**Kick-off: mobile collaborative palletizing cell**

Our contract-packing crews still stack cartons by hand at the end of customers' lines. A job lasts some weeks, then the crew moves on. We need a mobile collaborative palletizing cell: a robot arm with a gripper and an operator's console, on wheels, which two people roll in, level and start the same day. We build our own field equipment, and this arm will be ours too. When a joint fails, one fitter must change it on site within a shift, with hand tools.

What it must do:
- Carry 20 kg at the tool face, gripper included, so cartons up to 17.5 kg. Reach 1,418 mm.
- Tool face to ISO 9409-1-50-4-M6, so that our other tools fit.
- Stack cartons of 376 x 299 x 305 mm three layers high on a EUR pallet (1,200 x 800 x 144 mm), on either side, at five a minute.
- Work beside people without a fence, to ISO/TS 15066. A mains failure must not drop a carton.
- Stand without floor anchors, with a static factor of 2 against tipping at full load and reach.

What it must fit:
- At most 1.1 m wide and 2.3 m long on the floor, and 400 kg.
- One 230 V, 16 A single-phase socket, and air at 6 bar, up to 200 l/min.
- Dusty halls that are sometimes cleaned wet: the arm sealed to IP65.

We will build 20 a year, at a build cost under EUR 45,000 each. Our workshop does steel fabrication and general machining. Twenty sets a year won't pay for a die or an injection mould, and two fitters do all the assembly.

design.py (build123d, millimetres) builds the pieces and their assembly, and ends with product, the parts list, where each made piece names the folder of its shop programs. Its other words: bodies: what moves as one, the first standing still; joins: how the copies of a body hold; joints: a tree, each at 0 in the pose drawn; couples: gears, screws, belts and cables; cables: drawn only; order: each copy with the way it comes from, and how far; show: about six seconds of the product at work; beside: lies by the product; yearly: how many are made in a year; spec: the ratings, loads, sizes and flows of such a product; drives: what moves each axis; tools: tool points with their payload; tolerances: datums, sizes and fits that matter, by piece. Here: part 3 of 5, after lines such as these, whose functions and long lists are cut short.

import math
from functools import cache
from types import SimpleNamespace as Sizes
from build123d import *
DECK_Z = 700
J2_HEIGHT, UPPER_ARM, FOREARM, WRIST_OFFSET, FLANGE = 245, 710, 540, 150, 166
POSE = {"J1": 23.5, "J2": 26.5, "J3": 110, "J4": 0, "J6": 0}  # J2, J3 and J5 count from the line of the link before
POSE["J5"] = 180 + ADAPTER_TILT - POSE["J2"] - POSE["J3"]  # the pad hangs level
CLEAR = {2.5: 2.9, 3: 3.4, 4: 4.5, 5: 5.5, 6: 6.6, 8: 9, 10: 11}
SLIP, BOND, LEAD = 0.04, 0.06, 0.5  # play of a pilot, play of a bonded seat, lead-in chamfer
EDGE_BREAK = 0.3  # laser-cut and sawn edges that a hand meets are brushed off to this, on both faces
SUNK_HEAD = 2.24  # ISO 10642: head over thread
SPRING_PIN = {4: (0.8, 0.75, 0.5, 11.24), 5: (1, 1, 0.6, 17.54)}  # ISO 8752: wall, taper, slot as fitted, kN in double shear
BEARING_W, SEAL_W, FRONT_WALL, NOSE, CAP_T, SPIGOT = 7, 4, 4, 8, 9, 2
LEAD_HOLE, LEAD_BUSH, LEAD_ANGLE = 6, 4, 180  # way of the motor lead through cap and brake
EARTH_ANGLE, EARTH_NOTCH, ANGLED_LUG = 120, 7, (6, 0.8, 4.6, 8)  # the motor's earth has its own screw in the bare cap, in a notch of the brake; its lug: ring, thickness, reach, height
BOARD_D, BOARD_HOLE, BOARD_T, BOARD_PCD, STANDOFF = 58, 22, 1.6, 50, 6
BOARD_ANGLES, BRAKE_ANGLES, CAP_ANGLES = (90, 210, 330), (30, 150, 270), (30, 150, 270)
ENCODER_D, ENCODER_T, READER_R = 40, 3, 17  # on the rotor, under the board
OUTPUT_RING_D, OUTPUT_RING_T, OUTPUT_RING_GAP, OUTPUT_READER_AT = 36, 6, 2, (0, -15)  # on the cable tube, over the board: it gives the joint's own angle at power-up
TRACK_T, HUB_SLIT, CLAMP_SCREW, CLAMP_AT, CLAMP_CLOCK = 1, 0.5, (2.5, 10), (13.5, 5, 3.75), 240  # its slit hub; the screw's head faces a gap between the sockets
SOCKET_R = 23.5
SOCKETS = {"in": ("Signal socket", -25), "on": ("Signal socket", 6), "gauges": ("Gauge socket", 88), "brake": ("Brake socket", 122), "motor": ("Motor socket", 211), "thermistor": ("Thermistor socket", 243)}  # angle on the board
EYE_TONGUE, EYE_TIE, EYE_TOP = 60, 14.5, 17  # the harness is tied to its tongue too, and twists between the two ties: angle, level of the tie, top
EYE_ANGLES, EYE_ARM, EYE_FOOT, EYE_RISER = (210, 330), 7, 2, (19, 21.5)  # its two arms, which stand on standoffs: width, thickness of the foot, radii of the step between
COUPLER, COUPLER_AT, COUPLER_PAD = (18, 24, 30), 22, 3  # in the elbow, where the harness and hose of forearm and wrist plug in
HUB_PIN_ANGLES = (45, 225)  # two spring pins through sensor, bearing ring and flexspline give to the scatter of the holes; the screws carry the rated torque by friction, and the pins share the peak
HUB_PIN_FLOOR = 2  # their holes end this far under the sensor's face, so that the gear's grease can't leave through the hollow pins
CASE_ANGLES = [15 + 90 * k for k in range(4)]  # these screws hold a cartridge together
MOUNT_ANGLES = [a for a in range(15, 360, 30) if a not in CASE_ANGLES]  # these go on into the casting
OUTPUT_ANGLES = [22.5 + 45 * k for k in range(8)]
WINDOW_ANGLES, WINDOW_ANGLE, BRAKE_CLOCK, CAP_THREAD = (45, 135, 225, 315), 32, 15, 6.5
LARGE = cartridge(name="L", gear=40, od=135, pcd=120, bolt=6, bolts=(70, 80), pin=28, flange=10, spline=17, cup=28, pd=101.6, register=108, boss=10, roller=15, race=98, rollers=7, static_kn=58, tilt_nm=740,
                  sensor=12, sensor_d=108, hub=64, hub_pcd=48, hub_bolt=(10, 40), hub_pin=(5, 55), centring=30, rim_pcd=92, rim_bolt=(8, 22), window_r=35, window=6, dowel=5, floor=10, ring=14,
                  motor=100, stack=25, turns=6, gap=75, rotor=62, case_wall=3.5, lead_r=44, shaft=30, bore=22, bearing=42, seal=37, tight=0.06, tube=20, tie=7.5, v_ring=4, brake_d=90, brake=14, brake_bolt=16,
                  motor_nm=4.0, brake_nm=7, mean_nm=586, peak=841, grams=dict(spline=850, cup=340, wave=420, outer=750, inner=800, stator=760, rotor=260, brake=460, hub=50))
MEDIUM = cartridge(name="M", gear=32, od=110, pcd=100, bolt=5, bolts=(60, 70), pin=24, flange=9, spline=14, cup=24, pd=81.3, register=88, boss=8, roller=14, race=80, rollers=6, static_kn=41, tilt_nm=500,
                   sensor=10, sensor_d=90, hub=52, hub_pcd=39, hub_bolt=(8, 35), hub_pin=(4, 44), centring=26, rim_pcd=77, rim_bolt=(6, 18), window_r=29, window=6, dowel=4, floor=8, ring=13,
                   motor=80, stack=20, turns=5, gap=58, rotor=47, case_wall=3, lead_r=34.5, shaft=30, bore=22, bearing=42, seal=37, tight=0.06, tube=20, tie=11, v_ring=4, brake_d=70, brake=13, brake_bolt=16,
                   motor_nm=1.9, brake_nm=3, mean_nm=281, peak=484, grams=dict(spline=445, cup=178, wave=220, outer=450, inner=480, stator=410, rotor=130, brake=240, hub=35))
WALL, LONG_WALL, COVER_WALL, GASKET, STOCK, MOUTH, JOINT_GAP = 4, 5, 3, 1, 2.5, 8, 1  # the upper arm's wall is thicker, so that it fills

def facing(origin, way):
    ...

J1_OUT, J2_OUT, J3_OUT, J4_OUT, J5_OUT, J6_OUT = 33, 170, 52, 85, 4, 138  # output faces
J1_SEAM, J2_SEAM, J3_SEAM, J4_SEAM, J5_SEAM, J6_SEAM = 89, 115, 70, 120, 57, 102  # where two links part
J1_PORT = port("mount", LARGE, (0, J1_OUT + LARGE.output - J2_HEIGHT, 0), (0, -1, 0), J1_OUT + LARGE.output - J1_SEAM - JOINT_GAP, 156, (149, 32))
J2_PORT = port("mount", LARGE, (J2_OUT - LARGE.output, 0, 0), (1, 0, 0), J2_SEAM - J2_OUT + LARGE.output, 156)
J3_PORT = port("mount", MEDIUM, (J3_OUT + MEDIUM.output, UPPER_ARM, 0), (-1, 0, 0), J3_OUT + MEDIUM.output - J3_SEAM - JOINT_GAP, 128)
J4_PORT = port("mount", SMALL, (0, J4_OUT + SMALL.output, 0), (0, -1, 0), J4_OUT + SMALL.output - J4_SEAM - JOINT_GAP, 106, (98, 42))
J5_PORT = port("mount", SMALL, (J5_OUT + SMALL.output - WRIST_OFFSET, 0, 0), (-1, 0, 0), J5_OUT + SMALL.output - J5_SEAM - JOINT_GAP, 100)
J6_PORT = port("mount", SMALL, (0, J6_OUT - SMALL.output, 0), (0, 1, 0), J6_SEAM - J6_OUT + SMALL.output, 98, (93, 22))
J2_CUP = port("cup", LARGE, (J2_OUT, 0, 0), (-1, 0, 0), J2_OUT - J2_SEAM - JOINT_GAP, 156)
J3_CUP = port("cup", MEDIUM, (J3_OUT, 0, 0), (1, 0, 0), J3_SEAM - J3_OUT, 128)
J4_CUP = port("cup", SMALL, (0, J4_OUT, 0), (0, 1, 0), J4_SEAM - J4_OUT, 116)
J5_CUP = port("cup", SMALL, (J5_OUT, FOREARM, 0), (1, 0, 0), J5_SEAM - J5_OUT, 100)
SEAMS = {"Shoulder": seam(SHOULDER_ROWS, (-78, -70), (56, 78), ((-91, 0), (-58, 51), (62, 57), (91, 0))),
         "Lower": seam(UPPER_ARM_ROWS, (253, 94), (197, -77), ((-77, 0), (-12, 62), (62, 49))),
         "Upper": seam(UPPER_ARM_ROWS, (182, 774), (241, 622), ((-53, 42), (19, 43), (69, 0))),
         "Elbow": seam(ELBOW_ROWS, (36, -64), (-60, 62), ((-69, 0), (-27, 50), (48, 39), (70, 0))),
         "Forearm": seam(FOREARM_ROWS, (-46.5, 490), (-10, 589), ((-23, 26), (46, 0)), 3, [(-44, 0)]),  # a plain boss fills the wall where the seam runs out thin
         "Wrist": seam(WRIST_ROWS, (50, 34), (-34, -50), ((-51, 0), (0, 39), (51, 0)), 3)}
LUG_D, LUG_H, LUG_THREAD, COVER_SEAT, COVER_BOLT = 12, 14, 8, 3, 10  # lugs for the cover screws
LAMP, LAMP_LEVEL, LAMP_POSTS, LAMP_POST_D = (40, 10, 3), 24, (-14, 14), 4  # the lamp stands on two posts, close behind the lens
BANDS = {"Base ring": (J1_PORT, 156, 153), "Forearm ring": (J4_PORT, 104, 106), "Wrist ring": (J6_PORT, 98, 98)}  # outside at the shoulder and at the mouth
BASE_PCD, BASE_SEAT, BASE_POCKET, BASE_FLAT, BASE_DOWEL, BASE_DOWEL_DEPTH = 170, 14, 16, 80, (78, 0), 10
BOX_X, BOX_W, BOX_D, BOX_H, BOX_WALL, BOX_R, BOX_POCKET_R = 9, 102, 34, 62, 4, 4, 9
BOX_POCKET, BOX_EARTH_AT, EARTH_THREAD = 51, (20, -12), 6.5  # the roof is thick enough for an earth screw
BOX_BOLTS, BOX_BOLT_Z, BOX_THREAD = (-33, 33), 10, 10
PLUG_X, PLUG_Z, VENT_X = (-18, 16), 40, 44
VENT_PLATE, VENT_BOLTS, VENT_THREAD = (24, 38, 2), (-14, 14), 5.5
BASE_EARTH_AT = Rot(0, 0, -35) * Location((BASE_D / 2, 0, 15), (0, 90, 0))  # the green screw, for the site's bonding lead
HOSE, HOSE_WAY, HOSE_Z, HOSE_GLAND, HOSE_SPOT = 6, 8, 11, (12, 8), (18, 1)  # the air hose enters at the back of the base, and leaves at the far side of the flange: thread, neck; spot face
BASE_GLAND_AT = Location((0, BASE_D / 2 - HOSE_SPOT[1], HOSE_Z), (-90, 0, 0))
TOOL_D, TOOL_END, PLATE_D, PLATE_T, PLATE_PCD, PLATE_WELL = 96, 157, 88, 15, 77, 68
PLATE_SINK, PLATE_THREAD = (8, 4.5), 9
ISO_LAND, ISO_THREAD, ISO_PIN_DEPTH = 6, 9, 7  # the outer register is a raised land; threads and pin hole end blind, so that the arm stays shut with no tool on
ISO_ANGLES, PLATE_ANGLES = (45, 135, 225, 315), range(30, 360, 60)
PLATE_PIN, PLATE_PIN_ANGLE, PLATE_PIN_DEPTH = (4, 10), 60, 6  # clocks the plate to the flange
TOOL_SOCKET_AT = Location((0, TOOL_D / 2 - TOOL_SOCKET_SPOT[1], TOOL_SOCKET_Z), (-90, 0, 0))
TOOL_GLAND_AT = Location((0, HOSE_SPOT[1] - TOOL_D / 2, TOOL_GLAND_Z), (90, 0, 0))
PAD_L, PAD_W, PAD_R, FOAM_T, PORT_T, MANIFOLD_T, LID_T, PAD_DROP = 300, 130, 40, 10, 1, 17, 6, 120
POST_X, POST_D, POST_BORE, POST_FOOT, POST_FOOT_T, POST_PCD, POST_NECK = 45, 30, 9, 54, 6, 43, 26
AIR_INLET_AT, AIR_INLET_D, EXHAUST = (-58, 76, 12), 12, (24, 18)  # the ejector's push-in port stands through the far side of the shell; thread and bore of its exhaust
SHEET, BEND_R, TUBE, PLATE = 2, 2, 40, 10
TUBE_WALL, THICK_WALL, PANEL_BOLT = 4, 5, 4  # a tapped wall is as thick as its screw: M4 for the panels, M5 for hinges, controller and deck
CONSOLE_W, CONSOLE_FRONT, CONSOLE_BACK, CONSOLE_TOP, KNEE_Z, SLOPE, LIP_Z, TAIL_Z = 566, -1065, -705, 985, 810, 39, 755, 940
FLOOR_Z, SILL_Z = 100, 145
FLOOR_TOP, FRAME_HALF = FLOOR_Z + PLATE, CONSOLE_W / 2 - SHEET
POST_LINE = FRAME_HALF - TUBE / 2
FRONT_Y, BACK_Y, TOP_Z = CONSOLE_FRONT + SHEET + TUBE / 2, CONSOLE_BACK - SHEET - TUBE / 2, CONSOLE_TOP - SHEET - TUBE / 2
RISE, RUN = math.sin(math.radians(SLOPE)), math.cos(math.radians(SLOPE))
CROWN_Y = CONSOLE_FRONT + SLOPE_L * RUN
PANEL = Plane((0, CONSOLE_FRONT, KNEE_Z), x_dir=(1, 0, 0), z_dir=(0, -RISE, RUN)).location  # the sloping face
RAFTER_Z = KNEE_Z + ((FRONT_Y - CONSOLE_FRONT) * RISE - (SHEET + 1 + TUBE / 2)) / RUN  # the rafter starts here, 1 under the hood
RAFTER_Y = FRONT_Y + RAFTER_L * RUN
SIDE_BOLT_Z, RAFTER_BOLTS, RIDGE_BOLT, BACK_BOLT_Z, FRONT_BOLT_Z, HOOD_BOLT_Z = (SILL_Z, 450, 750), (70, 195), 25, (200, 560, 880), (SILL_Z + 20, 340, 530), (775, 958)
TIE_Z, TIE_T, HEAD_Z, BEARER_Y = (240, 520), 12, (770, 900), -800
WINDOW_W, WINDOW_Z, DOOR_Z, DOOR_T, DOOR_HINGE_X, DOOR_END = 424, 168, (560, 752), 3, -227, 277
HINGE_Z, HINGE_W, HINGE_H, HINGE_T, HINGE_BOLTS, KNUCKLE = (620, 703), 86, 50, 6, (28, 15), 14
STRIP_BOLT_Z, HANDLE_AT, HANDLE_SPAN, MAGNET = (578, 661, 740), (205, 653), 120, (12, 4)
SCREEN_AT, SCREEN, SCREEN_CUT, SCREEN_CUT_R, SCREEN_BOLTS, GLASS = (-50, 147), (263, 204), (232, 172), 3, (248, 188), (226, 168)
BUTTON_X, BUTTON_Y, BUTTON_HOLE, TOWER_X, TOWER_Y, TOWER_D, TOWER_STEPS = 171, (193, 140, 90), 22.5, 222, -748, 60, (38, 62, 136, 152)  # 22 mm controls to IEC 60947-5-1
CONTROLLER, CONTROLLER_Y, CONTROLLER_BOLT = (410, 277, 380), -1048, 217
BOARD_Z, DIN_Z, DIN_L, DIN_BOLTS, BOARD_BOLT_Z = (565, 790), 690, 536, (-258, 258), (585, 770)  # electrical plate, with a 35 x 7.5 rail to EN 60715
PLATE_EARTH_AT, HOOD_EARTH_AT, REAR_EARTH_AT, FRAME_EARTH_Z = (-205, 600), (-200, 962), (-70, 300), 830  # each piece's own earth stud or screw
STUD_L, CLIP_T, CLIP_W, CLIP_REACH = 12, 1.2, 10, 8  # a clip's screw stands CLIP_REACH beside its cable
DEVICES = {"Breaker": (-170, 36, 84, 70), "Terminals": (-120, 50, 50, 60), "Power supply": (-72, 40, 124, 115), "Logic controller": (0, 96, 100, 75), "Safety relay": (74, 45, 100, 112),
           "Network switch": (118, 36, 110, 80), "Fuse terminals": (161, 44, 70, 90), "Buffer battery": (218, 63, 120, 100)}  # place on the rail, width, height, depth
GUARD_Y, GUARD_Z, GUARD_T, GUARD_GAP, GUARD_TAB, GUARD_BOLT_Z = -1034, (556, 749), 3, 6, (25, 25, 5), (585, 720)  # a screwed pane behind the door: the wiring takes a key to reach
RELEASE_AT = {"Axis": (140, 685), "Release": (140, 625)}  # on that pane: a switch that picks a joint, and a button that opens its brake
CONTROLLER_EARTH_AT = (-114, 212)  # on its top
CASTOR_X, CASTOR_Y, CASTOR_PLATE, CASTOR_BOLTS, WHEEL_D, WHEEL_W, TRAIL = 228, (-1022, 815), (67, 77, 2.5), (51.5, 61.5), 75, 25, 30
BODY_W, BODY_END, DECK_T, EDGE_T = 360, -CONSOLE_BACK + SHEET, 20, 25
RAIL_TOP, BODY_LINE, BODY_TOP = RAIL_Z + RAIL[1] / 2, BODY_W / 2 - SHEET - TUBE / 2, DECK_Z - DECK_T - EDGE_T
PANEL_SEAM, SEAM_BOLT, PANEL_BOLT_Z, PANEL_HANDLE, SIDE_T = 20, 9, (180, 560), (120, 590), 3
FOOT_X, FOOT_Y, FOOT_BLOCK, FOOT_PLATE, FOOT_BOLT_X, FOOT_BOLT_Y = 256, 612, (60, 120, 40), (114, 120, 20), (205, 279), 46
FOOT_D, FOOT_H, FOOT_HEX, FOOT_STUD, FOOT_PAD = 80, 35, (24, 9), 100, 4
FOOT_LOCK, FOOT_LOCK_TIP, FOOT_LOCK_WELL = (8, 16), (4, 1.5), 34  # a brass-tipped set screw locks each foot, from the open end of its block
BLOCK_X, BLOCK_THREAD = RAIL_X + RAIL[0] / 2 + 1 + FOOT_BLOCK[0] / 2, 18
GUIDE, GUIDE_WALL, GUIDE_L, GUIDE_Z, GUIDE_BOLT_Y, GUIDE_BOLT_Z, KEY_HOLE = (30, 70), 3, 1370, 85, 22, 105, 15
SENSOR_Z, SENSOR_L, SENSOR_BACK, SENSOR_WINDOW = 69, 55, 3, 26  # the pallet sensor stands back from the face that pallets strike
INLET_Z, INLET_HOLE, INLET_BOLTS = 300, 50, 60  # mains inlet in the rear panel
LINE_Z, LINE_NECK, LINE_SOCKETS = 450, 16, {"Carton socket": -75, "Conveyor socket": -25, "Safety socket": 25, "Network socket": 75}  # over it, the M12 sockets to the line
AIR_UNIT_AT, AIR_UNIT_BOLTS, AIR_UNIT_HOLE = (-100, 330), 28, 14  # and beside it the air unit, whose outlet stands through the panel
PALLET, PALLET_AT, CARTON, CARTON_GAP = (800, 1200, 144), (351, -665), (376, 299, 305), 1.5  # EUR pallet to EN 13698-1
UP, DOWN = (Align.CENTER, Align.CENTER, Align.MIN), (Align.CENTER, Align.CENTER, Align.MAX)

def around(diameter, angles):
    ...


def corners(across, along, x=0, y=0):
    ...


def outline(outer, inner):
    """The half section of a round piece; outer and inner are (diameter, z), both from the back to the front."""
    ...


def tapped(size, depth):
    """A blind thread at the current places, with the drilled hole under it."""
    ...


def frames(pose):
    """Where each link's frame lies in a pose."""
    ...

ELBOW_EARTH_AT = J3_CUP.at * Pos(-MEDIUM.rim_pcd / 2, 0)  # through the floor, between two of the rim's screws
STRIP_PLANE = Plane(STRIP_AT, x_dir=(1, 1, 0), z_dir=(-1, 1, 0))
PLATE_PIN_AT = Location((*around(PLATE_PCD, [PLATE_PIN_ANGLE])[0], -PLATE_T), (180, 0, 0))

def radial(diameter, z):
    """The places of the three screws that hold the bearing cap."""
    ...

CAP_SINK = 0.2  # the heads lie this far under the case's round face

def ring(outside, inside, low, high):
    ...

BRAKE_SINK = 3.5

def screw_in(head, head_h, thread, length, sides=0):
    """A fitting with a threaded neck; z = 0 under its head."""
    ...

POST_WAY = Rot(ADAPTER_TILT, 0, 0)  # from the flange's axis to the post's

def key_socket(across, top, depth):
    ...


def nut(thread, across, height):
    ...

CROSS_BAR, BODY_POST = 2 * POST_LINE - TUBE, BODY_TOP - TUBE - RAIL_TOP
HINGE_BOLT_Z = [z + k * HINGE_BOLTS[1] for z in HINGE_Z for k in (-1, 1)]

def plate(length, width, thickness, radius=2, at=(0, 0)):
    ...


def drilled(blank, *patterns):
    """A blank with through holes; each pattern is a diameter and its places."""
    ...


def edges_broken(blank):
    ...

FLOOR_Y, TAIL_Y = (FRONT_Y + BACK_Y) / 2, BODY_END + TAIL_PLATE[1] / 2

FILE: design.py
FOOT_LOCKS = [Location((FOOT_X - BLOCK_X, k * FOOT_BLOCK[1] / 2, -FOOT_BLOCK[2] / 2), (-90 * k, 0, 0)) for k in (1, -1)]  # at both ends, so that one block serves all corners


def make_foot_block():
    """z = 0 on its top."""
    with BuildPart() as block:
        Box(*FOOT_BLOCK, align=DOWN)
        with Locations((FOOT_X - BLOCK_X, 0)):
            Hole(8)
        with Locations(*[(FOOT_BOLT_X[1] - BLOCK_X, y) for y in (-FOOT_BOLT_Y, FOOT_BOLT_Y)]):
            tapped(8, BLOCK_THREAD)
        with Locations(*[Location((FOOT_BLOCK[0] / 2, y, GUIDE_BOLT_Z - RAIL_TOP), (0, 90, 0)) for y in (-GUIDE_BOLT_Y, GUIDE_BOLT_Y)]):
            tapped(8, BLOCK_THREAD)
        with Locations(*FOOT_LOCKS):
            CounterBoreHole(FOOT_LOCK[0] / 2, CLEAR[8] / 2, FOOT_LOCK_WELL, FOOT_BLOCK[1] / 2)
    return block.part


def make_guard_tab():
    with BuildPart() as tab:
        Box(*GUARD_TAB, align=DOWN)
        Hole(PANEL_BOLT / 2)
    return tab.part


def panel(points, holes, thickness=SHEET):
    """A sheet from its corners and its patterns of holes."""
    with BuildPart() as blank:
        with BuildSketch() as face:
            Polygon(*points, align=None)
            fillet(face.vertices(), 2)
        extrude(amount=thickness, dir=(0, 0, 1))
    return drilled(edges_broken(blank.part), *holes)


def oblong(x0, x1, y0, y1):
    return [(x0, y0), (x1, y0), (x1, y1), (x0, y1)]


# The side panels are drawn in y and z, the others in x and z.
CONSOLE_SIDE_BOLTS = ([(y, z) for y in (FRONT_Y, BACK_Y) for z in SIDE_BOLT_Z] + [(BACK_Y, HOOD_BOLT_Z[1] - 8), (FLOOR_Y, SILL_Z), (RAFTER_Y + RIDGE_BOLT, TOP_Z)]
                      + [(FRONT_Y + s * RUN, RAFTER_Z + s * RISE) for s in RAFTER_BOLTS])
FRONT_BOLTS = [(x, z) for x in (-POST_LINE, POST_LINE) for z in FRONT_BOLT_Z] + [(0, SILL_Z)]
BACK_BOLTS = [(x, z) for x in (-POST_LINE, POST_LINE) for z in BACK_BOLT_Z]
STRIP_BOLTS = [(-POST_LINE, z) for z in STRIP_BOLT_Z]
LEAF_BOLTS = [[(DOOR_HINGE_X + side * HINGE_BOLTS[0], z) for z in HINGE_BOLT_Z] for side in (-1, 1)]
DOOR_HANDLE_BOLTS = [(HANDLE_AT[0], HANDLE_AT[1] + k * HANDLE_SPAN / 2) for k in (-1, 1)]
PLATE_BOLTS = [(x, z) for x in (-POST_LINE, POST_LINE) for z in BOARD_BOLT_Z]
DIN_STUDS, DOOR_EARTH_AT = [(x, DIN_Z) for x in DIN_BOLTS], (DOOR_HINGE_X + HINGE_BOLTS[0], HINGE_Z[0])  # the hinge hides this stud's head
REAR_BOLTS = [(x, z) for x in (-BODY_LINE, BODY_LINE) for z in PANEL_BOLT_Z]
SIDE_PANELS = {"Long side panel": (-BODY_END + SHEET + 1, PANEL_SEAM - 1.5, -1), "Short side panel": (PANEL_SEAM + 1.5, BODY_END, 1)}  # from, to, and on which side of the seam


def side_panel_bolts(name):
    way = SIDE_PANELS[name][2]
    return ([(y, z) for y in (way * (BODY_END - TUBE / 2), PANEL_SEAM + SEAM_BOLT * way) for z in PANEL_BOLT_Z],
            [(PANEL_SEAM + way * PANEL_HANDLE[0] + k * HANDLE_SPAN / 2, PANEL_HANDLE[1]) for k in (-1, 1)])


def make_side_panel(name):
    (start, end, _), (bolts, handle) = SIDE_PANELS[name], side_panel_bolts(name)
    return panel(oblong(start, end, RAIL_TOP + 3, BODY_TOP - 1), [(CLEAR[PANEL_BOLT], bolts), (CLEAR[6], handle)], SIDE_T)


AIR_UNIT_SCREWS = [(AIR_UNIT_AT[0] + k * AIR_UNIT_BOLTS / 2, AIR_UNIT_AT[1] + 16) for k in (-1, 1)]


def make_rear_panel():
    return panel(oblong(-BODY_W / 2, BODY_W / 2, RAIL_TOP + 3, BODY_TOP - 1),
                 [(CLEAR[PANEL_BOLT], REAR_BOLTS), (5, [REAR_EARTH_AT]), (INLET_HOLE, [(0, INLET_Z)]), (CLEAR[4], corners(INLET_BOLTS, INLET_BOLTS, 0, INLET_Z) + AIR_UNIT_SCREWS),
                  (AIR_UNIT_HOLE, [AIR_UNIT_AT]), (LINE_NECK + 0.2, [(x, LINE_Z) for x in LINE_SOCKETS.values()])])


def make_console_side():
    return panel([(CONSOLE_FRONT, FLOOR_TOP), (CONSOLE_BACK, FLOOR_TOP), (CONSOLE_BACK, CONSOLE_TOP), (CROWN_Y, CONSOLE_TOP), (CONSOLE_FRONT, KNEE_Z)], [(CLEAR[PANEL_BOLT], CONSOLE_SIDE_BOLTS)])


def make_front_panel():
    x, top = FRAME_HALF - 0.5, DOOR_Z[0] - 3
    return panel([(-x, FLOOR_TOP), (x, FLOOR_TOP), (x, top), (WINDOW_W / 2, top), (WINDOW_W / 2, WINDOW_Z), (-WINDOW_W / 2, WINDOW_Z), (-WINDOW_W / 2, top), (-x, top)], [(CLEAR[PANEL_BOLT], FRONT_BOLTS)])


def make_back_panel():
    x, gap, low = FRAME_HALF - 0.5, BODY_W / 2 + 2, RAIL_TOP + 3
    return panel([(-x, low), (-gap, low), (-gap, BODY_TOP + 2), (gap, BODY_TOP + 2), (gap, low), (x, low), (x, TAIL_Z - 1), (-x, TAIL_Z - 1)], [(CLEAR[PANEL_BOLT], BACK_BOLTS)])


def make_hinge_strip():
    return panel(oblong(0.5 - FRAME_HALF, DOOR_HINGE_X - 1, *DOOR_Z), [(CLEAR[PANEL_BOLT], STRIP_BOLTS), (CLEAR[5], LEAF_BOLTS[0])], DOOR_T)


def make_door():
    return panel(oblong(DOOR_HINGE_X + 1, DOOR_END, *DOOR_Z), [(CLEAR[5], LEAF_BOLTS[1]), (5, [DOOR_EARTH_AT]), (CLEAR[6], DOOR_HANDLE_BOLTS)], DOOR_T)


GUARD_BOLTS = [(k * (CROSS_BAR - GUARD_TAB[0]) / 2, z) for k in (-1, 1) for z in GUARD_BOLT_Z]


def make_guard():
    """The gap at each side passes the door's earth wire, but no finger."""
    half = CROSS_BAR / 2 - GUARD_GAP
    return panel(oblong(-half, half, *GUARD_Z), [(CLEAR[PANEL_BOLT], GUARD_BOLTS), (BUTTON_HOLE, RELEASE_AT.values())], GUARD_T)


def make_electrical_plate():
    return panel(oblong(5 - FRAME_HALF, FRAME_HALF - 5, *BOARD_Z), [(CLEAR[PANEL_BOLT], PLATE_BOLTS), (5, [*DIN_STUDS, PLATE_EARTH_AT])], DOOR_T)


HOOD_HALF = FRAME_HALF - 0.5
HOOD_LINE = [(CONSOLE_FRONT, LIP_Z), (CONSOLE_FRONT, KNEE_Z), (CROWN_Y, CONSOLE_TOP), (CONSOLE_BACK, CONSOLE_TOP), (CONSOLE_BACK, TAIL_Z)]  # its outside, in y and z


def make_hood():
    with BuildPart() as hood:
        with BuildSketch(Plane.YZ):
            with BuildLine():
                outside = FilletPolyline(*HOOD_LINE, radius=BEND_R + SHEET)
                offset(outside, SHEET, side=Side.RIGHT)
            make_face()
        extrude(amount=HOOD_HALF, both=True)
        cut_faces = hood.faces().filter_by(Plane.YZ) + hood.faces().filter_by(Plane.XY).sort_by(Axis.Z)[:2]
        chamfer(cut_faces.edges(), EDGE_BREAK)
        with Locations(PANEL):
            with Locations(*[(BUTTON_X, y) for y in BUTTON_Y]):
                Hole(BUTTON_HOLE / 2, SHEET + 1)
            with Locations(*corners(*SCREEN_BOLTS, *SCREEN_AT)):
                Hole(CLEAR[4] / 2, SHEET + 1)
        with BuildSketch(Plane(PANEL)):
            with Locations(SCREEN_AT):
                RectangleRounded(*SCREEN_CUT, SCREEN_CUT_R)
        extrude(amount=-SHEET, mode=Mode.SUBTRACT)
        with Locations(*[(x, TOWER_Y, CONSOLE_TOP) for x in (-TOWER_X, TOWER_X)]):
            Hole(BUTTON_HOLE / 2, SHEET + 1)
        for y, z, turn in ((CONSOLE_FRONT, HOOD_BOLT_Z[0], 90), (CONSOLE_BACK, HOOD_BOLT_Z[1], -90)):
            with Locations(*[Location((x, y, z), (turn, 0, 0)) for x in (-POST_LINE, POST_LINE)]):
                Hole(CLEAR[PANEL_BOLT] / 2, SHEET + 1)
        with Locations(Location((HOOD_EARTH_AT[0], CONSOLE_BACK, HOOD_EARTH_AT[1]), (-90, 0, 0))):
            Hole(2.5, SHEET + 1)
    return hood.part


# ================================================================ bought pieces of the trolley and console
WHEEL_Z = WHEEL_D / 2 - FLOOR_Z


def make_castor_plate():
    """z = 0 on its top."""
    blank = drilled(plate(*CASTOR_PLATE, 8), (8.4, corners(*CASTOR_BOLTS)))
    with BuildPart() as top:
        with Locations((0, 0, -CASTOR_PLATE[2])):
            add(blank)
            Cylinder(25, 5, align=DOWN)
            Cylinder(6, 13, align=DOWN)
        with Locations((0, 0, -15.5)):
            Cylinder(10, 2, align=DOWN)
    return top.part


def make_castor_fork():
    with BuildPart() as fork:
        with BuildSketch(Plane.YZ):
            Polygon((24, -12), (-26, -12), (-TRAIL - 12, -30), (-TRAIL - 12, WHEEL_Z - 6), (-TRAIL, WHEEL_Z - 13), (-TRAIL + 14, WHEEL_Z - 8), (24, -24), align=None)
        extrude(amount=18.5, both=True)
        with Locations((0, 0, -15.4)):
            Box(32, 200, 100, align=DOWN, mode=Mode.SUBTRACT)
        with Locations((0, 0, -7.55)):
            Cylinder(25, 4.5, align=DOWN)
            Hole(6.05, 10)
        with Locations(Location((0, -TRAIL, WHEEL_Z), (0, 90, 0))):
            Cylinder(4, 37)
            with Locations((0, 0, -20), (0, 0, 20)):
                Cylinder(7, 3)
        with BuildSketch(Plane.YZ):  # brake pedal
            Polygon((-24, -12.5), (-52, -14), (-88, -31), (-100, -28), (-100, -30.5), (-88, -33.5), (-52, -17), (-24, -15), align=None)
        extrude(amount=27, both=True)
        with Locations((-28.5, -30, -10), (28.5, -30, -10)):  # room for the plate's screws
            Box(20, 24, 10, align=DOWN, mode=Mode.SUBTRACT)
    return fork.part


def make_castor_wheel():
    with BuildPart() as wheel:
        half = WHEEL_W / 2
        revolve(outline([(18, -15.9), (18, -8), (56, -8), (58, -half), (WHEEL_D - 8, -half), (WHEEL_D, 4 - half), (WHEEL_D, half - 4), (WHEEL_D - 8, half), (58, half), (56, 8), (18, 8), (18, 15.9)],
                        [(8.1, -15.9), (8.1, 15.9)]))
    return wheel.part


def make_foot_base():
    with BuildPart() as foot:
        top = FOOT_H - FOOT_HEX[1]
        revolve(outline([(FOOT_D, FOOT_PAD), (FOOT_D, 14), (FOOT_D - 6, 18), (30, top)], [(0, FOOT_PAD), (0, top)]))
    return foot.part


def make_foot_pad():
    return ring(FOOT_D, 0, 0, FOOT_PAD)


def make_foot_stem():
    """z = 0 on top of its hexagon."""
    with BuildPart() as stem:
        with BuildSketch():
            RegularPolygon(FOOT_HEX[0] / 2, 6, major_radius=False)
        extrude(amount=-FOOT_HEX[1])
        Cylinder(8, FOOT_STUD, align=UP)
    return stem.part


def make_foot_lock_screw():
    """z = 0 at the end of its brass tip."""
    (d, length), (tip, out) = FOOT_LOCK, FOOT_LOCK_TIP
    with BuildPart() as screw:
        revolve(outline([(tip, 0), (tip, out), (d - 2 * LEAD, out), (d, out + LEAD), (d, length)], [(0, 0), (0, length)]))
        key_socket(d / 2, length, 3)
    return screw.part


def make_guide_plug():
    with BuildPart() as plug:
        with BuildSketch():
            RectangleRounded(*GUIDE, 4.5)
        extrude(amount=4)
        with BuildSketch():
            RectangleRounded(GUIDE[0] - 6, GUIDE[1] - 6, 1.5)
        extrude(amount=-12)
    return plug.part


def make_pallet_sensor():
    with BuildPart() as sensor:
        Cylinder(6, SENSOR_L, align=DOWN)
        with Locations((0, 0, -SENSOR_L)):
            Cylinder(3.5, 6, align=DOWN)
    return sensor.part


def make_sensor_nut():
    return nut(12, 17, 4)


def make_handle():
    half = HANDLE_SPAN / 2
    with BuildPart() as handle:
        with BuildSketch(Plane.XZ) as side:
            Polygon((-half - 12, 0), (-half + 12, 0), (-half + 18, 27), (half - 18, 27), (half - 12, 0), (half + 12, 0), (half + 10, 18), (half - 4, 40), (4 - half, 40), (-half - 10, 18), align=None)
            fillet(side.vertices().filter_by(lambda v: v.Y > 1), 7)
        extrude(amount=11, both=True)
        with Locations((-half, 0), (half, 0)):
            Cylinder(3, 12, align=UP, mode=Mode.SUBTRACT)
    return handle.part


def hinge_leaf(side):
    """The pin runs along y, over the gap between the leaves."""
    with BuildPart() as leaf:
        with BuildSketch():
            with Locations((side * (HINGE_W + KNUCKLE + 1) / 4, 0)):
                RectangleRounded((HINGE_W - KNUCKLE - 1) / 2, HINGE_H, 3)
        extrude(amount=HINGE_T)
        for y, length in ((0, 19.8),) if side > 0 else ((-17.5, 15), (17.5, 15)):
            with Locations((side * 6, y, 0)):
                Box(12, length, HINGE_T, align=UP)
            with Locations(Location((0, y, KNUCKLE / 2), (90, 0, 0))):
                Cylinder(KNUCKLE / 2, length)
        with Locations(Location((0, 0, KNUCKLE / 2), (90, 0, 0))):
            Cylinder(3.05 if side > 0 else 3, HINGE_H, mode=Mode.SUBTRACT if side > 0 else Mode.ADD)
        with Locations(*[(side * HINGE_BOLTS[0], k * HINGE_BOLTS[1], HINGE_T) for k in (-1, 1)]):
            CounterSinkHole(CLEAR[5] / 2, SUNK_HEAD * 5 / 2, None, 90)
    return leaf.part


def make_hinge_fixed_leaf():
    return hinge_leaf(-1)


def make_hinge_moving_leaf():
    return hinge_leaf(1)


def make_door_magnet():
    with BuildPart() as magnet:
        Cylinder(MAGNET[0] / 2, MAGNET[1], align=UP)
        chamfer(magnet.edges().filter_by(GeomType.CIRCLE), 0.2)
    return magnet.part


def make_grommet(hole):
    with BuildPart() as grommet:
        revolve(outline([(hole, -DECK_T), (hole, 0), (hole + 8, 0), (hole + 6, 2)], [(hole - 6, -DECK_T), (hole - 6, 2)]))
    return grommet.part


def make_screen_housing():
    with BuildPart() as screen:
        with BuildSketch():
            RectangleRounded(*SCREEN, 4)
        extrude(amount=8)
        with BuildSketch():
            RectangleRounded(SCREEN_CUT[0] - 1, SCREEN_CUT[1] - 1, 4)
        extrude(amount=-34)
        with Locations((0, 0, 8)):
            Box(GLASS[0] + 2, GLASS[1] + 2, 2, align=DOWN, mode=Mode.SUBTRACT)
        with Locations(*corners(*SCREEN_BOLTS)):
            Cylinder(2, 7, align=UP, mode=Mode.SUBTRACT)
    return screen.part


def make_screen_glass():
    with BuildPart() as glass:
        Box(*GLASS, 1.5, align=UP)
    return glass.part


def make_button_body():
    with BuildPart() as button:
        revolve(outline([(22, -16), (22, 0), (30, 0), (30, 7), (28, 9)], [(0, -16), (0, 4), (23, 4), (23, 9)]))
    return button.part


def make_button_cap():
    with BuildPart() as cap:
        revolve(outline([(23, 4), (23, 10), (20, 11)], [(0, 4), (0, 11)]))
    return cap.part


def make_selector_knob():
    cap = make_button_cap()
    with BuildPart() as knob:
        add(cap)
        with Locations((0, 0, 11)):
            Box(6, 20, 10, align=UP)
    return knob.part


def make_stop_mushroom():
    with BuildPart() as head:
        revolve(outline([(23, 4), (23, 9), (28, 9), (28, 22), (40, 22), (40, 31), (34, 36), (18, 39)], [(0, 4), (0, 39)]))
    return head.part


def make_contact_block():
    """With its ring nut; z = 0 under the sheet."""
    with BuildPart() as block:
        Cylinder(15, 14, align=DOWN)
        Hole(11, 14)
        with Locations((0, 0, -14)):
            Cylinder(15, 3, align=DOWN)
            Box(22, 26, 32, align=DOWN)
    return block.part


def make_tower_base():
    with BuildPart() as base:
        revolve(outline([(22, -14), (22, 0), (TOWER_D, 0), (TOWER_D, TOWER_STEPS[0])], [(10, -14), (10, 0), (0, 0), (0, TOWER_STEPS[0])]))
    return base.part


def make_tower_module():
    return ring(TOWER_D, 0, *TOWER_STEPS[0:2])


def make_tower_lens():
    return ring(TOWER_D, 0, *TOWER_STEPS[1:3])


def make_tower_cap():
    with BuildPart() as cap:
        revolve(outline([(TOWER_D, TOWER_STEPS[2]), (TOWER_D, TOWER_STEPS[3] - 4), (TOWER_D - 10, TOWER_STEPS[3])], [(0, TOWER_STEPS[2]), (0, TOWER_STEPS[3])]))
    return cap.part


def make_tower_nut():
    return nut(22, 28, 7)


CONTROLLER_BOLTS = [(x, y - CONTROLLER_Y) for x in (-CONTROLLER_BOLT, CONTROLLER_BOLT) for y in (FRONT_Y, BEARER_Y)]
VENT_SLOTS, FAN_AT, SWITCH_AT, LOCK_PLACE = [(-148 + 13 * k, z) for k in range(15) for z in (80, 326)], (-62, 203), (140, 308), (172, 195)
FAN_COVER, FAN_COVER_BOLTS = (208, 126, 1.5), (194, 110)


def make_controller():
    """x = 0 in the middle, y = 0 on its front, z = 0 under it."""
    width, depth, height = CONTROLLER
    with BuildPart() as box:
        with Locations((0, depth / 2, 0)):
            Box(width, depth, height, align=UP)
        with BuildSketch():  # mounting ears
            with Locations(*[(x - math.copysign(6, x), y + 3) for x, y in CONTROLLER_BOLTS]):
                Rectangle(30, 24)
        extrude(amount=3)
        with Locations(*CONTROLLER_BOLTS):
            Hole(CLEAR[5] / 2)
        with Locations((*CONTROLLER_EARTH_AT, height)):
            Hole(PANEL_BOLT / 2, 10)
        with BuildSketch(Plane.XZ):
            with Locations(*VENT_SLOTS):
                Rectangle(7, 60)
        extrude(amount=-12, mode=Mode.SUBTRACT)
        with Locations(Plane.XZ), Locations(FAN_AT):  # the fan's cover, and its screws
            Box(*FAN_COVER, align=UP)
            with Locations(*corners(*FAN_COVER_BOLTS)):
                Cylinder(3.8, FAN_COVER[2] + 2, align=UP)
        with BuildSketch(Plane.XZ.offset(FAN_COVER[2])):  # fan guard
            with Locations(FAN_AT):
                for radius in (50, 38, 26):
                    Circle(radius)
                    Circle(radius - 8, mode=Mode.SUBTRACT)
                for angle in (45, -45):
                    Rectangle(110, 4, rotation=angle, mode=Mode.SUBTRACT)
        extrude(amount=-8, mode=Mode.SUBTRACT)
        with Locations(Plane.XZ):
            with Locations(SWITCH_AT):  # main switch
                Box(76, 76, 3, align=UP)
                Cylinder(29, 9, align=UP)
                Box(56, 13, 15, align=UP)
            with Locations(LOCK_PLACE):
                Cylinder(12, 6, align=UP)
                with Locations((0, 0, 6)):
                    Box(3, 14, 4, align=DOWN, mode=Mode.SUBTRACT)
    return box.part


def make_din_rail():
    with BuildPart() as rail:
        with BuildSketch(Plane.YZ):
            Polygon((-13.5, 0), (13.5, 0), (13.5, 6.5), (17.5, 6.5), (17.5, 7.5), (12.5, 7.5), (12.5, 1), (-12.5, 1), (-12.5, 7.5), (-17.5, 7.5), (-17.5, 6.5), (-13.5, 6.5), align=None)
        extrude(amount=DIN_L / 2, both=True)
        with Locations(*[(x, 0) for x in DIN_BOLTS]):
            Hole(CLEAR[5] / 2)
    return rail.part


def make_device(name):
    """A unit with terminal shoulders, and a foot that clips on the rail."""
    _, width, height, depth = DEVICES[name]
    with BuildPart() as device:
        with Locations((0, 0, 4)):
            Box(width, height, depth - 18, align=UP)
            Box(width, height - 30, depth, align=UP)
            Box(width, 34, 3.5, align=UP, mode=Mode.SUBTRACT)
        with Locations((0, 0, 6.5)):
            Box(width, 35, 1, align=UP, mode=Mode.SUBTRACT)
    return device.part


def make_earth_lug():
    with BuildPart() as lug:
        with BuildSketch():
            Circle(5.5)
            with Locations((8, 0)):
                Rectangle(12, 5)
            Circle(2.65, mode=Mode.SUBTRACT)
        extrude(amount=1)
        with Locations(Location((14, 0, 2.5), (0, 90, 0))):
            Cylinder(2.4, 8)
    return lug.part


def make_cable_clip(d):
    """Drawn shut; the cable runs along y, over x = 0."""
    middle, eye = d / 2 + CLIP_T, d / 2 + CLIP_REACH
    with BuildPart() as clip:
        with BuildSketch(Plane.XZ):
            Rectangle(eye + CLIP_W / 2, 2 * CLIP_T, align=(Align.MIN, Align.MIN))
            with Locations((0, middle)):
                Circle(middle)
                Circle(d / 2, mode=Mode.SUBTRACT)
        extrude(amount=CLIP_W / 2, both=True)
        with Locations((eye, 0)):
            Hole(2.2)
    return clip.part


def make_mains_inlet():
    blank = drilled(plate(INLET_BOLTS + 15, INLET_BOLTS + 15, 8, 6), (4, corners(INLET_BOLTS, INLET_BOLTS)))
    with BuildPart() as inlet:
        add(blank)
        Cylinder(INLET_HOLE / 2 - 1, 30, align=DOWN)
        Cylinder(26, 45, align=UP)
        with Locations((0, 0, 45)):
            Hole(22, 36)
        with Locations((0, 0, 9)), PolarLocations(9, 3):
            Cylinder(2.5, 30, align=UP)
    return inlet.part


def make_line_socket():
    body = screw_in(19, 3, LINE_NECK, 10, 6)
    with BuildPart() as socket:
        add(body)
        Cylinder(7.5, 13, align=UP)
        Cylinder(6, 26, align=DOWN)
        with Locations((0, 0, 13)):
            Hole(6, 8)
    return socket.part


def make_socket_nut():
    return nut(LINE_NECK, 19, 3)


def make_bridging_plug():
    """z = 0 on the panel, as for its socket."""
    with BuildPart() as plug:
        revolve(outline([(12, 6), (12, 13), (15, 13), (15, 34), (11, 40)], [(0, 6), (0, 40)]))
    return plug.part


def make_air_unit():
    """z = 0 on the panel, the origin on its outlet. Body and bowl, knob, gauge, and the shut-off valve with the inlet."""
    upward = Location((0, 8, 22), (-90, 0, 0))
    with BuildPart() as unit:
        with Locations((0, 8, 0)):
            Box(40, 40, 44, align=UP)
        with Locations(upward):
            Cylinder(14, 52, align=UP)
            Cylinder(17, 86, align=DOWN)
        with Locations((0, 8, 44)):
            Cylinder(14, 14, align=UP)
        with Locations(Location((-20, 8, 22), (0, -90, 0))):
            Box(30, 30, 26, align=UP)
            Cylinder(7, 42, align=UP)
            with Locations((0, 0, 42)):
                Hole(4, 16)
        with Locations((-33, 8, 37)):
            Cylinder(11, 12, align=UP)
        Cylinder(AIR_INLET_D / 2, 14, align=DOWN)
        with Locations(Location((0, 0, -14), (180, 0, 0))):
            Hole(HOSE / 2, 12)
        with Locations(*[(x - AIR_UNIT_AT[0], z - AIR_UNIT_AT[1]) for x, z in AIR_UNIT_SCREWS]):
            Cylinder(2, 10, align=UP, mode=Mode.SUBTRACT)
    return unit.part


def make_pallet():
    width, length, _ = PALLET
    with BuildPart() as pallet:
        for x, board in ((50, 100), (400, 145), (750, 100)):
            with Locations((x, length / 2, 0)):
                Box(board, length, 22, align=UP)
            with Locations(*[(x, y, 22) for y in (72.5, 600, 1127.5)]):
                Box(board, 145, 78, align=UP)
        with Locations(*[(width / 2, y, 100) for y in (72.5, 600, 1127.5)]):
            Box(width, 145, 22, align=UP)
        for x, board in ((72.5, 145), (236, 100), (400, 145), (564, 100), (727.5, 145)):
            with Locations((x, length / 2, 122)):
                Box(board, length, 22, align=UP)
        with Locations(*corners(width, length, width / 2, length / 2)):
            Box(24, 24, 300, rotation=(0, 0, 45), mode=Mode.SUBTRACT)
    return pallet.part


def make_carton():
    with BuildPart() as carton:
        Box(*CARTON, align=UP)
        with Locations((0, 0, CARTON[2])):  # where the flaps meet
            Box(CARTON[0], 6, 3, align=DOWN, mode=Mode.SUBTRACT)
    return carton.part


# ================================================================ where each copy goes, what holds it, and in which order
# Every screw of the arm, the seat and the feet, and every screw of the gripper that goes into metal, has medium thread locker; the earth screws have none. The cap screws of the joints are class 12.9.
# At friction 0.15 the rim screws carry 1490, 690 and 270 N m (L, M, S), on washers and on castings hardened to T6. In the smallest hub the screws carry 128 N m, and the spring pins 180 more.
# The faces of base, connector box and tool plate close the arm on a bead of sealant, which is not drawn
# Pressed seals, bushes, the grommet and the ribbed tube plugs are drawn at the size of their bores
PLACES, BODIES, JOINS, PIECES = {}, {"frame": []}, [], {}
FLIP = Rot(180, 0, 0)
STANDARDS = {"ISO4762": "Cap screw", "ISO7380": "Button screw", "ISO10642": "Countersunk screw"}


def fit(piece, place, body="frame"):
    """Enters a copy, and gives its name."""
    PLACES.setdefault(piece, []).append(place)
    BODIES.setdefault(body, []).append(copy := f"{piece}-{len(PLACES[piece])}")
    return copy


def screws(standard, d, length, face, points, body="frame"):
    PIECES[name := f"{STANDARDS[standard]} M{d}x{length}"] = {"bought": f"{standard} M{d}x{length}", "finish": "zinc steel"}
    return [fit(name, face * Pos(*p), body) for p in points]


def dowel(d, length, place, body="frame"):
    PIECES[name := f"Dowel {d}x{length}"] = {"bought": f"ISO2338 {d}x{length}"}
    return fit(name, place, body)


def spring_pin(d, length, place, body):
    wall, *_, shear = SPRING_PIN[d]
    PIECES[name := f"Spring pin {d}x{length}"] = {"bought": f"slotted spring pin ISO 8752 {d} x {length}, heavy duty, {shear} kN", "material": "spring steel", "finish": "oiled spring steel",
                                                  "grams": round(0.023 * wall * (d - wall) * length, 1)}
    return fit(name, place, body)


def spot(place, *point):
    return [round(v, 4) for v in (place * Pos(*point)).position]


def way(place, *direction):
    return [round(v, 7) for v in (place * Pos(*direction)).position - place.position]


def put(copies, place=None, travel=0, direction=(0, 0, 1)):
    """A step of the order: the copies come from the place's +z."""
    step = {"put": [copies] if isinstance(copies, str) else list(copies)}
    return {**step, "from": way(place, *direction), "travel": travel} if travel else step


def drive_in(steps, standard, d, length, face, points, body="frame"):
    steps.append(put(screws(standard, d, length, face, points, body), face, length + 5))


def group(name, steps):
    return {"group": name, "steps": steps}


def join(kind, copy, *others):
    JOINS.extend([copy, other, kind] for other in others)


def upright(origin, x, z):
    return Plane(origin, x_dir=x, z_dir=z).location


WORLD = Location()
SHOULDER_AT, UPPER_ARM_AT, ELBOW_AT, FOREARM_AT, WRIST_AT, FLANGE_AT = frames(POSE)
BASE_AT = Pos(0, 0, DECK_Z)
LINK_AT = {"frame": BASE_AT, "shoulder": SHOULDER_AT, "upper arm": UPPER_ARM_AT, "elbow": ELBOW_AT, "forearm": FOREARM_AT, "wrist": WRIST_AT, "tool": FLANGE_AT}
J6_OUTPUT = FLANGE_AT * facing((0, J6_OUT, 0), (0, -1, 0))


def axis(port, case, output, cup, limit, zero, speed, sense):
    """A joint: its cartridge's place, the links that carry case and output, and the face that the output is screwed to (+z toward the cartridge)."""
    return Sizes(j=port.j, at=LINK_AT[case] * port.at, case=case, output=output, cup=cup, range=[-limit - zero, limit - zero], speed=speed, sense=sense)


# limit: each way from the controller's zero; zero: the angle in this pose; sense: the axis along the cartridge's +z or against it
AXES = {"J1": axis(J1_PORT, "shoulder", "frame", BASE_AT * Pos(0, 0, J1_OUT), 180, 90 + POSE["J1"], 80, -1),
        "J2": axis(J2_PORT, "shoulder", "upper arm", UPPER_ARM_AT * J2_CUP.at, 180, POSE["J2"], 80, -1),
        "J3": axis(J3_PORT, "upper arm", "elbow", ELBOW_AT * J3_CUP.at, 270, POSE["J3"] - 90, 120, 1),
        "J4": axis(J4_PORT, "forearm", "elbow", ELBOW_AT * J4_CUP.at, 190, POSE["J4"], 112, -1),
        "J5": axis(J5_PORT, "wrist", "forearm", FOREARM_AT * J5_CUP.at, 180, POSE["J5"], 90, 1),
        "J6": axis(J6_PORT, "wrist", "tool", J6_OUTPUT, 225, POSE["J6"], 112, 1)}


def angled_lug(steps, face, body):
    """An earth screw of its own, on bare metal."""
    steps.append(put(fit("Angled earth lug", face, body), face, 20))
    drive_in(steps, "ISO4762", 3, 6, face, [(0, 0, ANGLED_LUG[1])], body)


def earth_screw(steps, face, length=8):
    steps.append(put(fit("Earth lug", face), face, 20))
    drive_in(steps, "ISO7380", PANEL_BOLT, length, face, [(0, 0, 1)])


def member(a, piece, z, body=None):
    """A piece of a cartridge's own size, at a level of it."""
    return fit(f"{piece} {a.j.name}", a.cup * FLIP * Pos(0, 0, z - a.j.output) if body == a.output else a.at * Pos(0, 0, z), body or a.case)


def build_gear(name):
    """All that turns with the output is stacked on the sensor. The circular spline goes over the cup while that is still round, and the teeth are meshed in view."""
    a = AXES[name]
    j, at, out, back = a.j, a.at, a.cup * FLIP, a.at * FLIP
    sensor, a.pipe, a.flexspline = (member(a, piece, z, a.output) for piece, z in (("Torque sensor", j.output), ("Cable tube", j.tube_back), ("Flexspline", j.cup_top)))
    gauges = [fit("Strain gauge", out * Rot(0, 0, turn) * Pos(j.window_r, 0), a.output) for turn in range(0, 360, 90)]
    pin, a.collar = dowel(j.dowel, 10, out * Pos(j.rim_pcd / 2, 0, -5), a.output), member(a, "Harness collar", j.output, a.output)
    hub_pins = [spring_pin(j.hub_pin[0], j.hub_stack, out * Rot(0, 0, turn) * Pos(j.hub_pin[1] / 2, 0, -HUB_PIN_FLOOR), a.output) for turn in HUB_PIN_ANGLES]  # their slots lie in the line of the load
    bearing = member(a, "Roller bearing outer ring", j.cup_top + 1), member(a, "Roller bearing inner ring", j.cup_top + 1, a.output)
    spline, key = member(a, "Circular spline", j.flange), dowel(j.bolt, j.pin, at * Pos(j.pcd / 2, 0, -j.bolt), a.case)
    v_ring = fit(f"V-ring {j.tube}", out * Pos(0, 0, j.runner_face - j.output), a.output)
    join("glue", sensor, a.collar, *gauges), join("press", sensor, a.pipe, pin), join("press", v_ring, a.pipe), join("press", spline, key)
    for pinned in (sensor, bearing[1], a.flexspline):
        join("press", pinned, *hub_pins)
    steps = [put(sensor), put(gauges, at, 10), put(pin, at, 15), put(a.pipe, back, 30), put(bearing, back, j.tube_length), put(a.flexspline, back, j.tube_length), put(hub_pins, back, j.tube_length)]
    drive_in(steps, "ISO4762", *j.hub_bolt, out, around(j.hub_pcd, OUTPUT_ANGLES), a.output)
    steps += [put(v_ring, back, j.tube_length), put(a.collar, at, 20), put(member(a, "Gear case", j.spline_top), back, j.tube_length),
              group(name + " spline", [put(spline), put(key, back, 20)]), put(f"@{name} spline", back, j.tube_length)]
    return steps

def build_motor(name):
    """Motor, brake and the rotor's encoder, with the wave generator on the shaft."""
    a, rotor = AXES[name], name + " rotor"
    j, at, back = a.j, a.at, a.at * FLIP
    case, a.stator, cap = member(a, "Motor case", 0), member(a, "Stator", j.stack_back), member(a, "Bearing cap", j.cap_front)
    shaft, a.rotor, a.wave = member(a, "Rotor shaft", 0, rotor), member(a, "Rotor", j.stack_back, rotor), member(a, "Wave generator", j.flange, rotor)
    pairs = [(fit(f"Bearing {j.shaft} outer ring", at * Pos(0, 0, z), a.case), fit(f"Bearing {j.shaft} inner ring", at * Pos(0, 0, z), rotor)) for z in (j.wall_back, j.cap_front - BEARING_W)]
    seal, runner = fit(f"Shaft seal {j.shaft}", at * Pos(0, 0, j.flange + NOSE - SEAL_W), a.case), fit(f"Seal runner {j.shaft}", at * Pos(0, 0, j.shaft_front), rotor)
    brake, disc, encoder = member(a, "Brake", j.cap_back), member(a, "Brake disc", j.cap_back, rotor), fit(f"Encoder ring {j.shaft}", at * Pos(0, 0, j.shaft_back), rotor)
    bush = fit("Lead bush", at * Pos(*around(2 * j.lead_r, [LEAD_ANGLE])[0], j.cap_front), a.case)
    join("glue", a.stator, case), join("glue", a.rotor, shaft), join("glue", encoder, shaft), join("glue", runner, shaft), join("press", shaft, a.wave, disc, pairs[0][1], pairs[1][1])
    join("glue", case, pairs[0][0]), join("glue", cap, pairs[1][0]), join("press", case, seal), join("press", cap, bush)  # the outer rings sit in retaining compound
    steps = [put(case), put(a.stator, back, 60), put(pairs[0], back, 70), group(name + " shaft", [put(shaft), put(a.rotor, back, 70)]), put(f"@{name} shaft", back, 100),
             put(pairs[1], back, 40), put(cap, back, 40), put(bush, back, 20)]
    for place in radial(j.case_d - 2 * CAP_SINK, j.cap_front - CAP_T / 2):
        drive_in(steps, "ISO10642", 3, 8, at * place, [(0, 0)], a.case)
    steps += [put(seal, at, 25), put(a.wave, at, 25), put(runner, at, 15), put((brake, disc), back, 30)]
    drive_in(steps, "ISO4762", 3, j.brake_bolt, back * Pos(0, 0, -j.brake_back - BRAKE_SINK), around(BOARD_PCD, [-b - BRAKE_CLOCK for b in BRAKE_ANGLES]), a.case)
    a.earth = at * Rot(0, 0, EARTH_ANGLE) * Pos(j.earth_r, 0, j.cap_back) * FLIP
    angled_lug(steps, a.earth, a.case)
    return group(name + " motor", steps + [put(encoder, back, 15)])


def build_cartridge(name):
    """One joint, put together on the bench. The wave generator goes into the meshed gear last: the brake is fed 24 V, and the rotor is turned by hand until the motor case seats by itself."""
    a = AXES[name]
    j, at, back = a.j, a.at, a.at * FLIP
    steps = [*build_gear(name), build_motor(name), put(f"@{name} motor", back, j.tube_length)]
    drive_in(steps, "ISO4762", j.bolt, j.bolts[0], at * Pos(0, 0, j.roller_top), around(j.pcd, CASE_ANGLES), a.case)
    posts, top = {b: around(BOARD_PCD, [-b])[0] for b in BOARD_ANGLES}, back * Pos(0, 0, -j.board_front)
    steps.append(put([fit("Standoff", back * Pos(*p, -j.brake_back), a.case) for p in posts.values()], back, 15))
    board, reader, upper = fit("Joint board", top, a.case), fit("Encoder reader", top * Pos(READER_R, 0), a.case), top * Pos(0, 0, BOARD_T)
    sockets = {key: fit(piece, upper * Rot(0, 0, turn) * Pos(SOCKET_R, 0), a.case) for key, (piece, turn) in SOCKETS.items()}
    motor_socket, fitted = sockets.pop("motor"), [*sockets.values(), fit("Output reader", upper * Pos(*OUTPUT_READER_AT), a.case)]
    join("solder", board, reader, *fitted), join("glue", motor_socket, board)  # it joins wire to wire: no copper of the board carries 200 V
    join("glue", bush := fit(f"Tube bush {j.tube}", upper, a.case), board)  # the board finds its centre on the tube before it is screwed down
    steps += [group(name + " board", [put(board), put(reader, at, 10), put([*fitted, motor_socket, bush], back, 15)]), put(f"@{name} board", back, 25)]
    drive_in(steps, "ISO4762", 3, 6, upper, [p for b, p in posts.items() if b not in EYE_ANGLES], a.case)
    steps.append(put([fit("Standoff", upper * Pos(*posts[b]), a.case) for b in EYE_ANGLES], back, 15))
    hub = upper * Location((0, 0, OUTPUT_RING_GAP), (0, 0, CLAMP_CLOCK))
    join("clamp", output_ring := fit(f"Output ring {j.tube}", hub, a.output), a.pipe)
    steps.append(put(output_ring, back, 15))
    drive_in(steps, "ISO4762", *CLAMP_SCREW, hub * Location(CLAMP_AT, (-90, 0, 0)), [(0, 0)], a.output)
    a.guide, a.board = fit(f"Cable guide {j.tube}", upper, a.case), upper
    steps.append(put(a.guide, back, 15))
    drive_in(steps, "ISO4762", 3, 6, upper * Pos(0, 0, STANDOFF + EYE_FOOT), [posts[b] for b in EYE_ANGLES], a.case)
    if name == "J4":  # no hand reaches it in the forearm
        tie_guide(steps, a)
    return group(name, steps)


def tie_guide(steps, a):
    join("tie", tie := fit(f"Cable tie {a.j.tube}", a.board * Location((0, 0, EYE_TIE), (0, 0, 90)), a.case), a.guide)
    steps.append({"put": [tie], "in_place": "tied"})


def mount(steps, name):
    """The cartridge goes into its casting, on flange sealant, as its rings do on each other."""
    a = AXES[name]
    steps += [build_cartridge(name), put("@" + name, a.at, 160)]
    drive_in(steps, "ISO4762", a.j.bolt, a.j.bolts[1], a.at * Pos(0, 0, a.j.roller_top), around(a.j.pcd, MOUNT_ANGLES), a.case)


def seal_cup(steps, name, link, depth):
    a = AXES[name]
    join("press", seal := fit(f"Output seal {a.j.name}", a.cup * Pos(0, 0, depth - SEAL_W), a.output), link)
    steps.append(put(seal, a.cup, 15))


def bolt_output(steps, name):
    a = AXES[name]
    face = a.cup * FLIP * Pos(0, 0, a.j.floor)
    steps.append(put([fit("Washer screw M{}x{}".format(*a.j.rim_bolt), face * Pos(*p), a.output) for p in around(a.j.rim_pcd, OUTPUT_ANGLES)], face, a.j.rim_bolt[1] + 5))


def tie_harness(steps):
    """Once it is threaded, the harness is tied to each guide and collar; at J6's output the tool socket holds it. That of forearm and wrist, plugged to J4 on the bench, joins the rest in the elbow."""
    for name, a in AXES.items():
        if name != "J4":
            tie_guide(steps, a)
    for a in list(AXES.values())[:-1]:
        join("tie", tie := fit(f"Cable tie {a.j.tube}", a.cup * FLIP * Pos(0, 0, a.j.tie), a.output), a.collar)
        steps.append({"put": [tie], "in_place": "tied"})
    a = AXES["J3"]
    at = a.cup * FLIP * Pos(0, 0, COUPLER_AT)
    coupler = fit("Elbow coupler", at, a.output)
    join("tie", tie := fit("Coupler tie", at * Pos(0, 0, COUPLER[2] / 4), a.output), a.collar, coupler)
    steps += [put(coupler, at, COUPLER[2] + 2), {"put": [tie], "in_place": "tied"}]


def fit_band(steps, name, link, body):
    p = BANDS[name][0]
    join("glue", band := fit(name, LINK_AT[body] * p.at * Pos(0, 0, p.depth - p.band[1]), body), link)
    steps.append(put(band, LINK_AT[body] * p.at, p.band[1] + 10))


def close_cover(steps, name, body):
    s, at = SEAMS[name], LINK_AT[body]
    face, cover = at * s.plane.location, fit(name + " cover", at, body)
    steps.append(put(fit(name + " gasket", face, body), face, 60))
    if name == "Shoulder":
        strip, lamp = fit("Light strip", at * STRIP_PLANE.location, body), fit("Status lamp", at * STRIP_PLANE.offset(LAMP_LEVEL).location, body)
        join("glue", strip, cover, lamp)
        steps += [group("shoulder cover", [put(cover), put(strip, at * STRIP_PLANE.location, 40), put(lamp, at * STRIP_PLANE.location * FLIP, 30)]), put("@shoulder cover", face, 80)]
    else:
        steps.append(put(cover, face, 80))
    drive_in(steps, "ISO4762", s.bolt, COVER_BOLT, face * Pos(0, 0, GASKET + COVER_SEAT), s.screws, body)


TOOL_AT = FLANGE_AT * facing((0, FLANGE, 0), (0, 1, 0)) * Rot(0, 0, 90)  # on the flange's face, +z outward
PAD_AT = TOOL_AT * POST_WAY * Pos(0, 0, PAD_DROP) * FLIP * Rot(0, 0, -90) * Pos(-POST_X, 0, 0)
TOOL_SIDE = J6_OUTPUT * TOOL_SOCKET_AT
TOOL_PLUG_AT = TOOL_SIDE * Rot(0, 0, 135)
BOX_AT = BASE_AT * Pos(0, -BASE_FLAT, 0)
BOX_FRONT = BOX_AT * Plane.XZ.offset(BOX_D).location
# The earth points of the pieces that carry motor cables but no motor: +z out of the metal, +x along the wire
BASE_EARTH, BOX_EARTH = BASE_AT * Pos(-LARGE.rim_pcd / 2, 0, J1_OUT - LARGE.floor) * FLIP, BOX_AT * Location((*BOX_EARTH_AT, BOX_POCKET), (0, 180, 0))
ELBOW_EARTH = ELBOW_AT * ELBOW_EARTH_AT * Pos(0, 0, -MEDIUM.floor) * FLIP


def build_arm():
    wrist, link = [], fit("Wrist", WRIST_AT, "wrist")
    wrist.append(put(link))
    fit_band(wrist, "Wrist ring", link, "wrist"), mount(wrist, "J6"), mount(wrist, "J5")
    cup = [put(link := fit("Tool flange", J6_OUTPUT, "tool"))]
    seal_cup(cup, "J6", link, J6_OUT - J6_SEAM - JOINT_GAP)
    join("press", pin := dowel(*PLATE_PIN, TOOL_AT * PLATE_PIN_AT * Pos(0, 0, -PLATE_PIN[1] / 2), "tool"), link)
    cup += [put(pin, TOOL_AT, 15), put(fit("Tool socket", TOOL_SIDE, "tool"), TOOL_SIDE, 15), put(fit("Hose gland", J6_OUTPUT * TOOL_GLAND_AT, "tool"), J6_OUTPUT * TOOL_GLAND_AT, 15)]
    wrist += [group("tool flange", cup), put("@tool flange", TOOL_AT, 60)]
    bolt_output(wrist, "J6")
    wrist.append(put(fit("Tool plate", TOOL_AT, "tool"), TOOL_AT, 20))
    drive_in(wrist, "ISO4762", 4, 12, TOOL_AT * Pos(0, 0, -ISO_LAND - PLATE_SINK[1]), around(PLATE_PCD, PLATE_ANGLES), "tool")

    forearm = [put(link := fit("Forearm", FOREARM_AT, "forearm"))]
    fit_band(forearm, "Forearm ring", link, "forearm"), mount(forearm, "J4"), seal_cup(forearm, "J5", link, J5_CUP.depth)
    forearm += [group("wrist", wrist), put("@wrist", AXES["J5"].cup, 80)]
    bolt_output(forearm, "J5")

    elbow = [put(link := fit("Elbow", ELBOW_AT, "elbow"))]
    seal_cup(elbow, "J3", link, J3_CUP.depth), seal_cup(elbow, "J4", link, J4_CUP.depth), angled_lug(elbow, ELBOW_EARTH, "elbow")
    elbow += [group("forearm", forearm), put("@forearm", AXES["J4"].cup, 60)]
    bolt_output(elbow, "J4")

    upper = [put(link := fit("Upper arm", UPPER_ARM_AT, "upper arm"))]
    seal_cup(upper, "J2", link, J2_CUP.depth), mount(upper, "J3")

    base = [put(link := fit("Base", BASE_AT))]
    seal_cup(base, "J1", link, J1_SEAM - J1_OUT)
    earth_screw(base, BASE_EARTH)
    base += [put(fit("Earth screw", BASE_AT * BASE_EARTH_AT), BASE_AT * BASE_EARTH_AT, 15), put(fit("Hose gland", BASE_AT * BASE_GLAND_AT), BASE_AT * BASE_GLAND_AT, 15)]
    box, vent = [put(fit("Connector box", BOX_AT))], BOX_FRONT * Pos(VENT_X, PLUG_Z)
    earth_screw(box, BOX_EARTH, 6)
    base += [group("connector box", box), put("@connector box", BOX_FRONT, 30)]
    drive_in(base, "ISO4762", 5, 40, BOX_FRONT, [(x, BOX_BOLT_Z) for x in BOX_BOLTS])
    base += [put([fit(piece, BOX_FRONT * Pos(x, PLUG_Z)) for piece, x in zip(("Base socket", "Base signal socket"), PLUG_X)], BOX_FRONT, 25), put(fit("Vent plate", vent), BOX_FRONT, 25)]
    drive_in(base, "ISO7380", 3, 6, vent * Pos(0, 0, VENT_PLATE[2]), [(0, z) for z in VENT_BOLTS])
    base.append(put(fit("Breather", vent * Pos(0, 0, VENT_PLATE[2])), BOX_FRONT, 25))

    arm = [put(link := fit("Shoulder", SHOULDER_AT, "shoulder"))]
    fit_band(arm, "Base ring", link, "shoulder"), mount(arm, "J1"), mount(arm, "J2")
    arm += [group("base", base), put("@base", AXES["J1"].at, 90)]
    bolt_output(arm, "J1")
    arm += [group("upper arm", upper), put("@upper arm", AXES["J2"].at, 90)]
    bolt_output(arm, "J2")
    arm += [group("elbow", elbow), put("@elbow", AXES["J3"].at, 80)]
    bolt_output(arm, "J3"), tie_harness(arm)
    for name, body in (("Shoulder", "shoulder"), ("Lower", "upper arm"), ("Upper", "upper arm"), ("Elbow", "elbow"), ("Forearm", "forearm"), ("Wrist", "wrist")):
        close_cover(arm, name, body)
    return group("arm", arm)
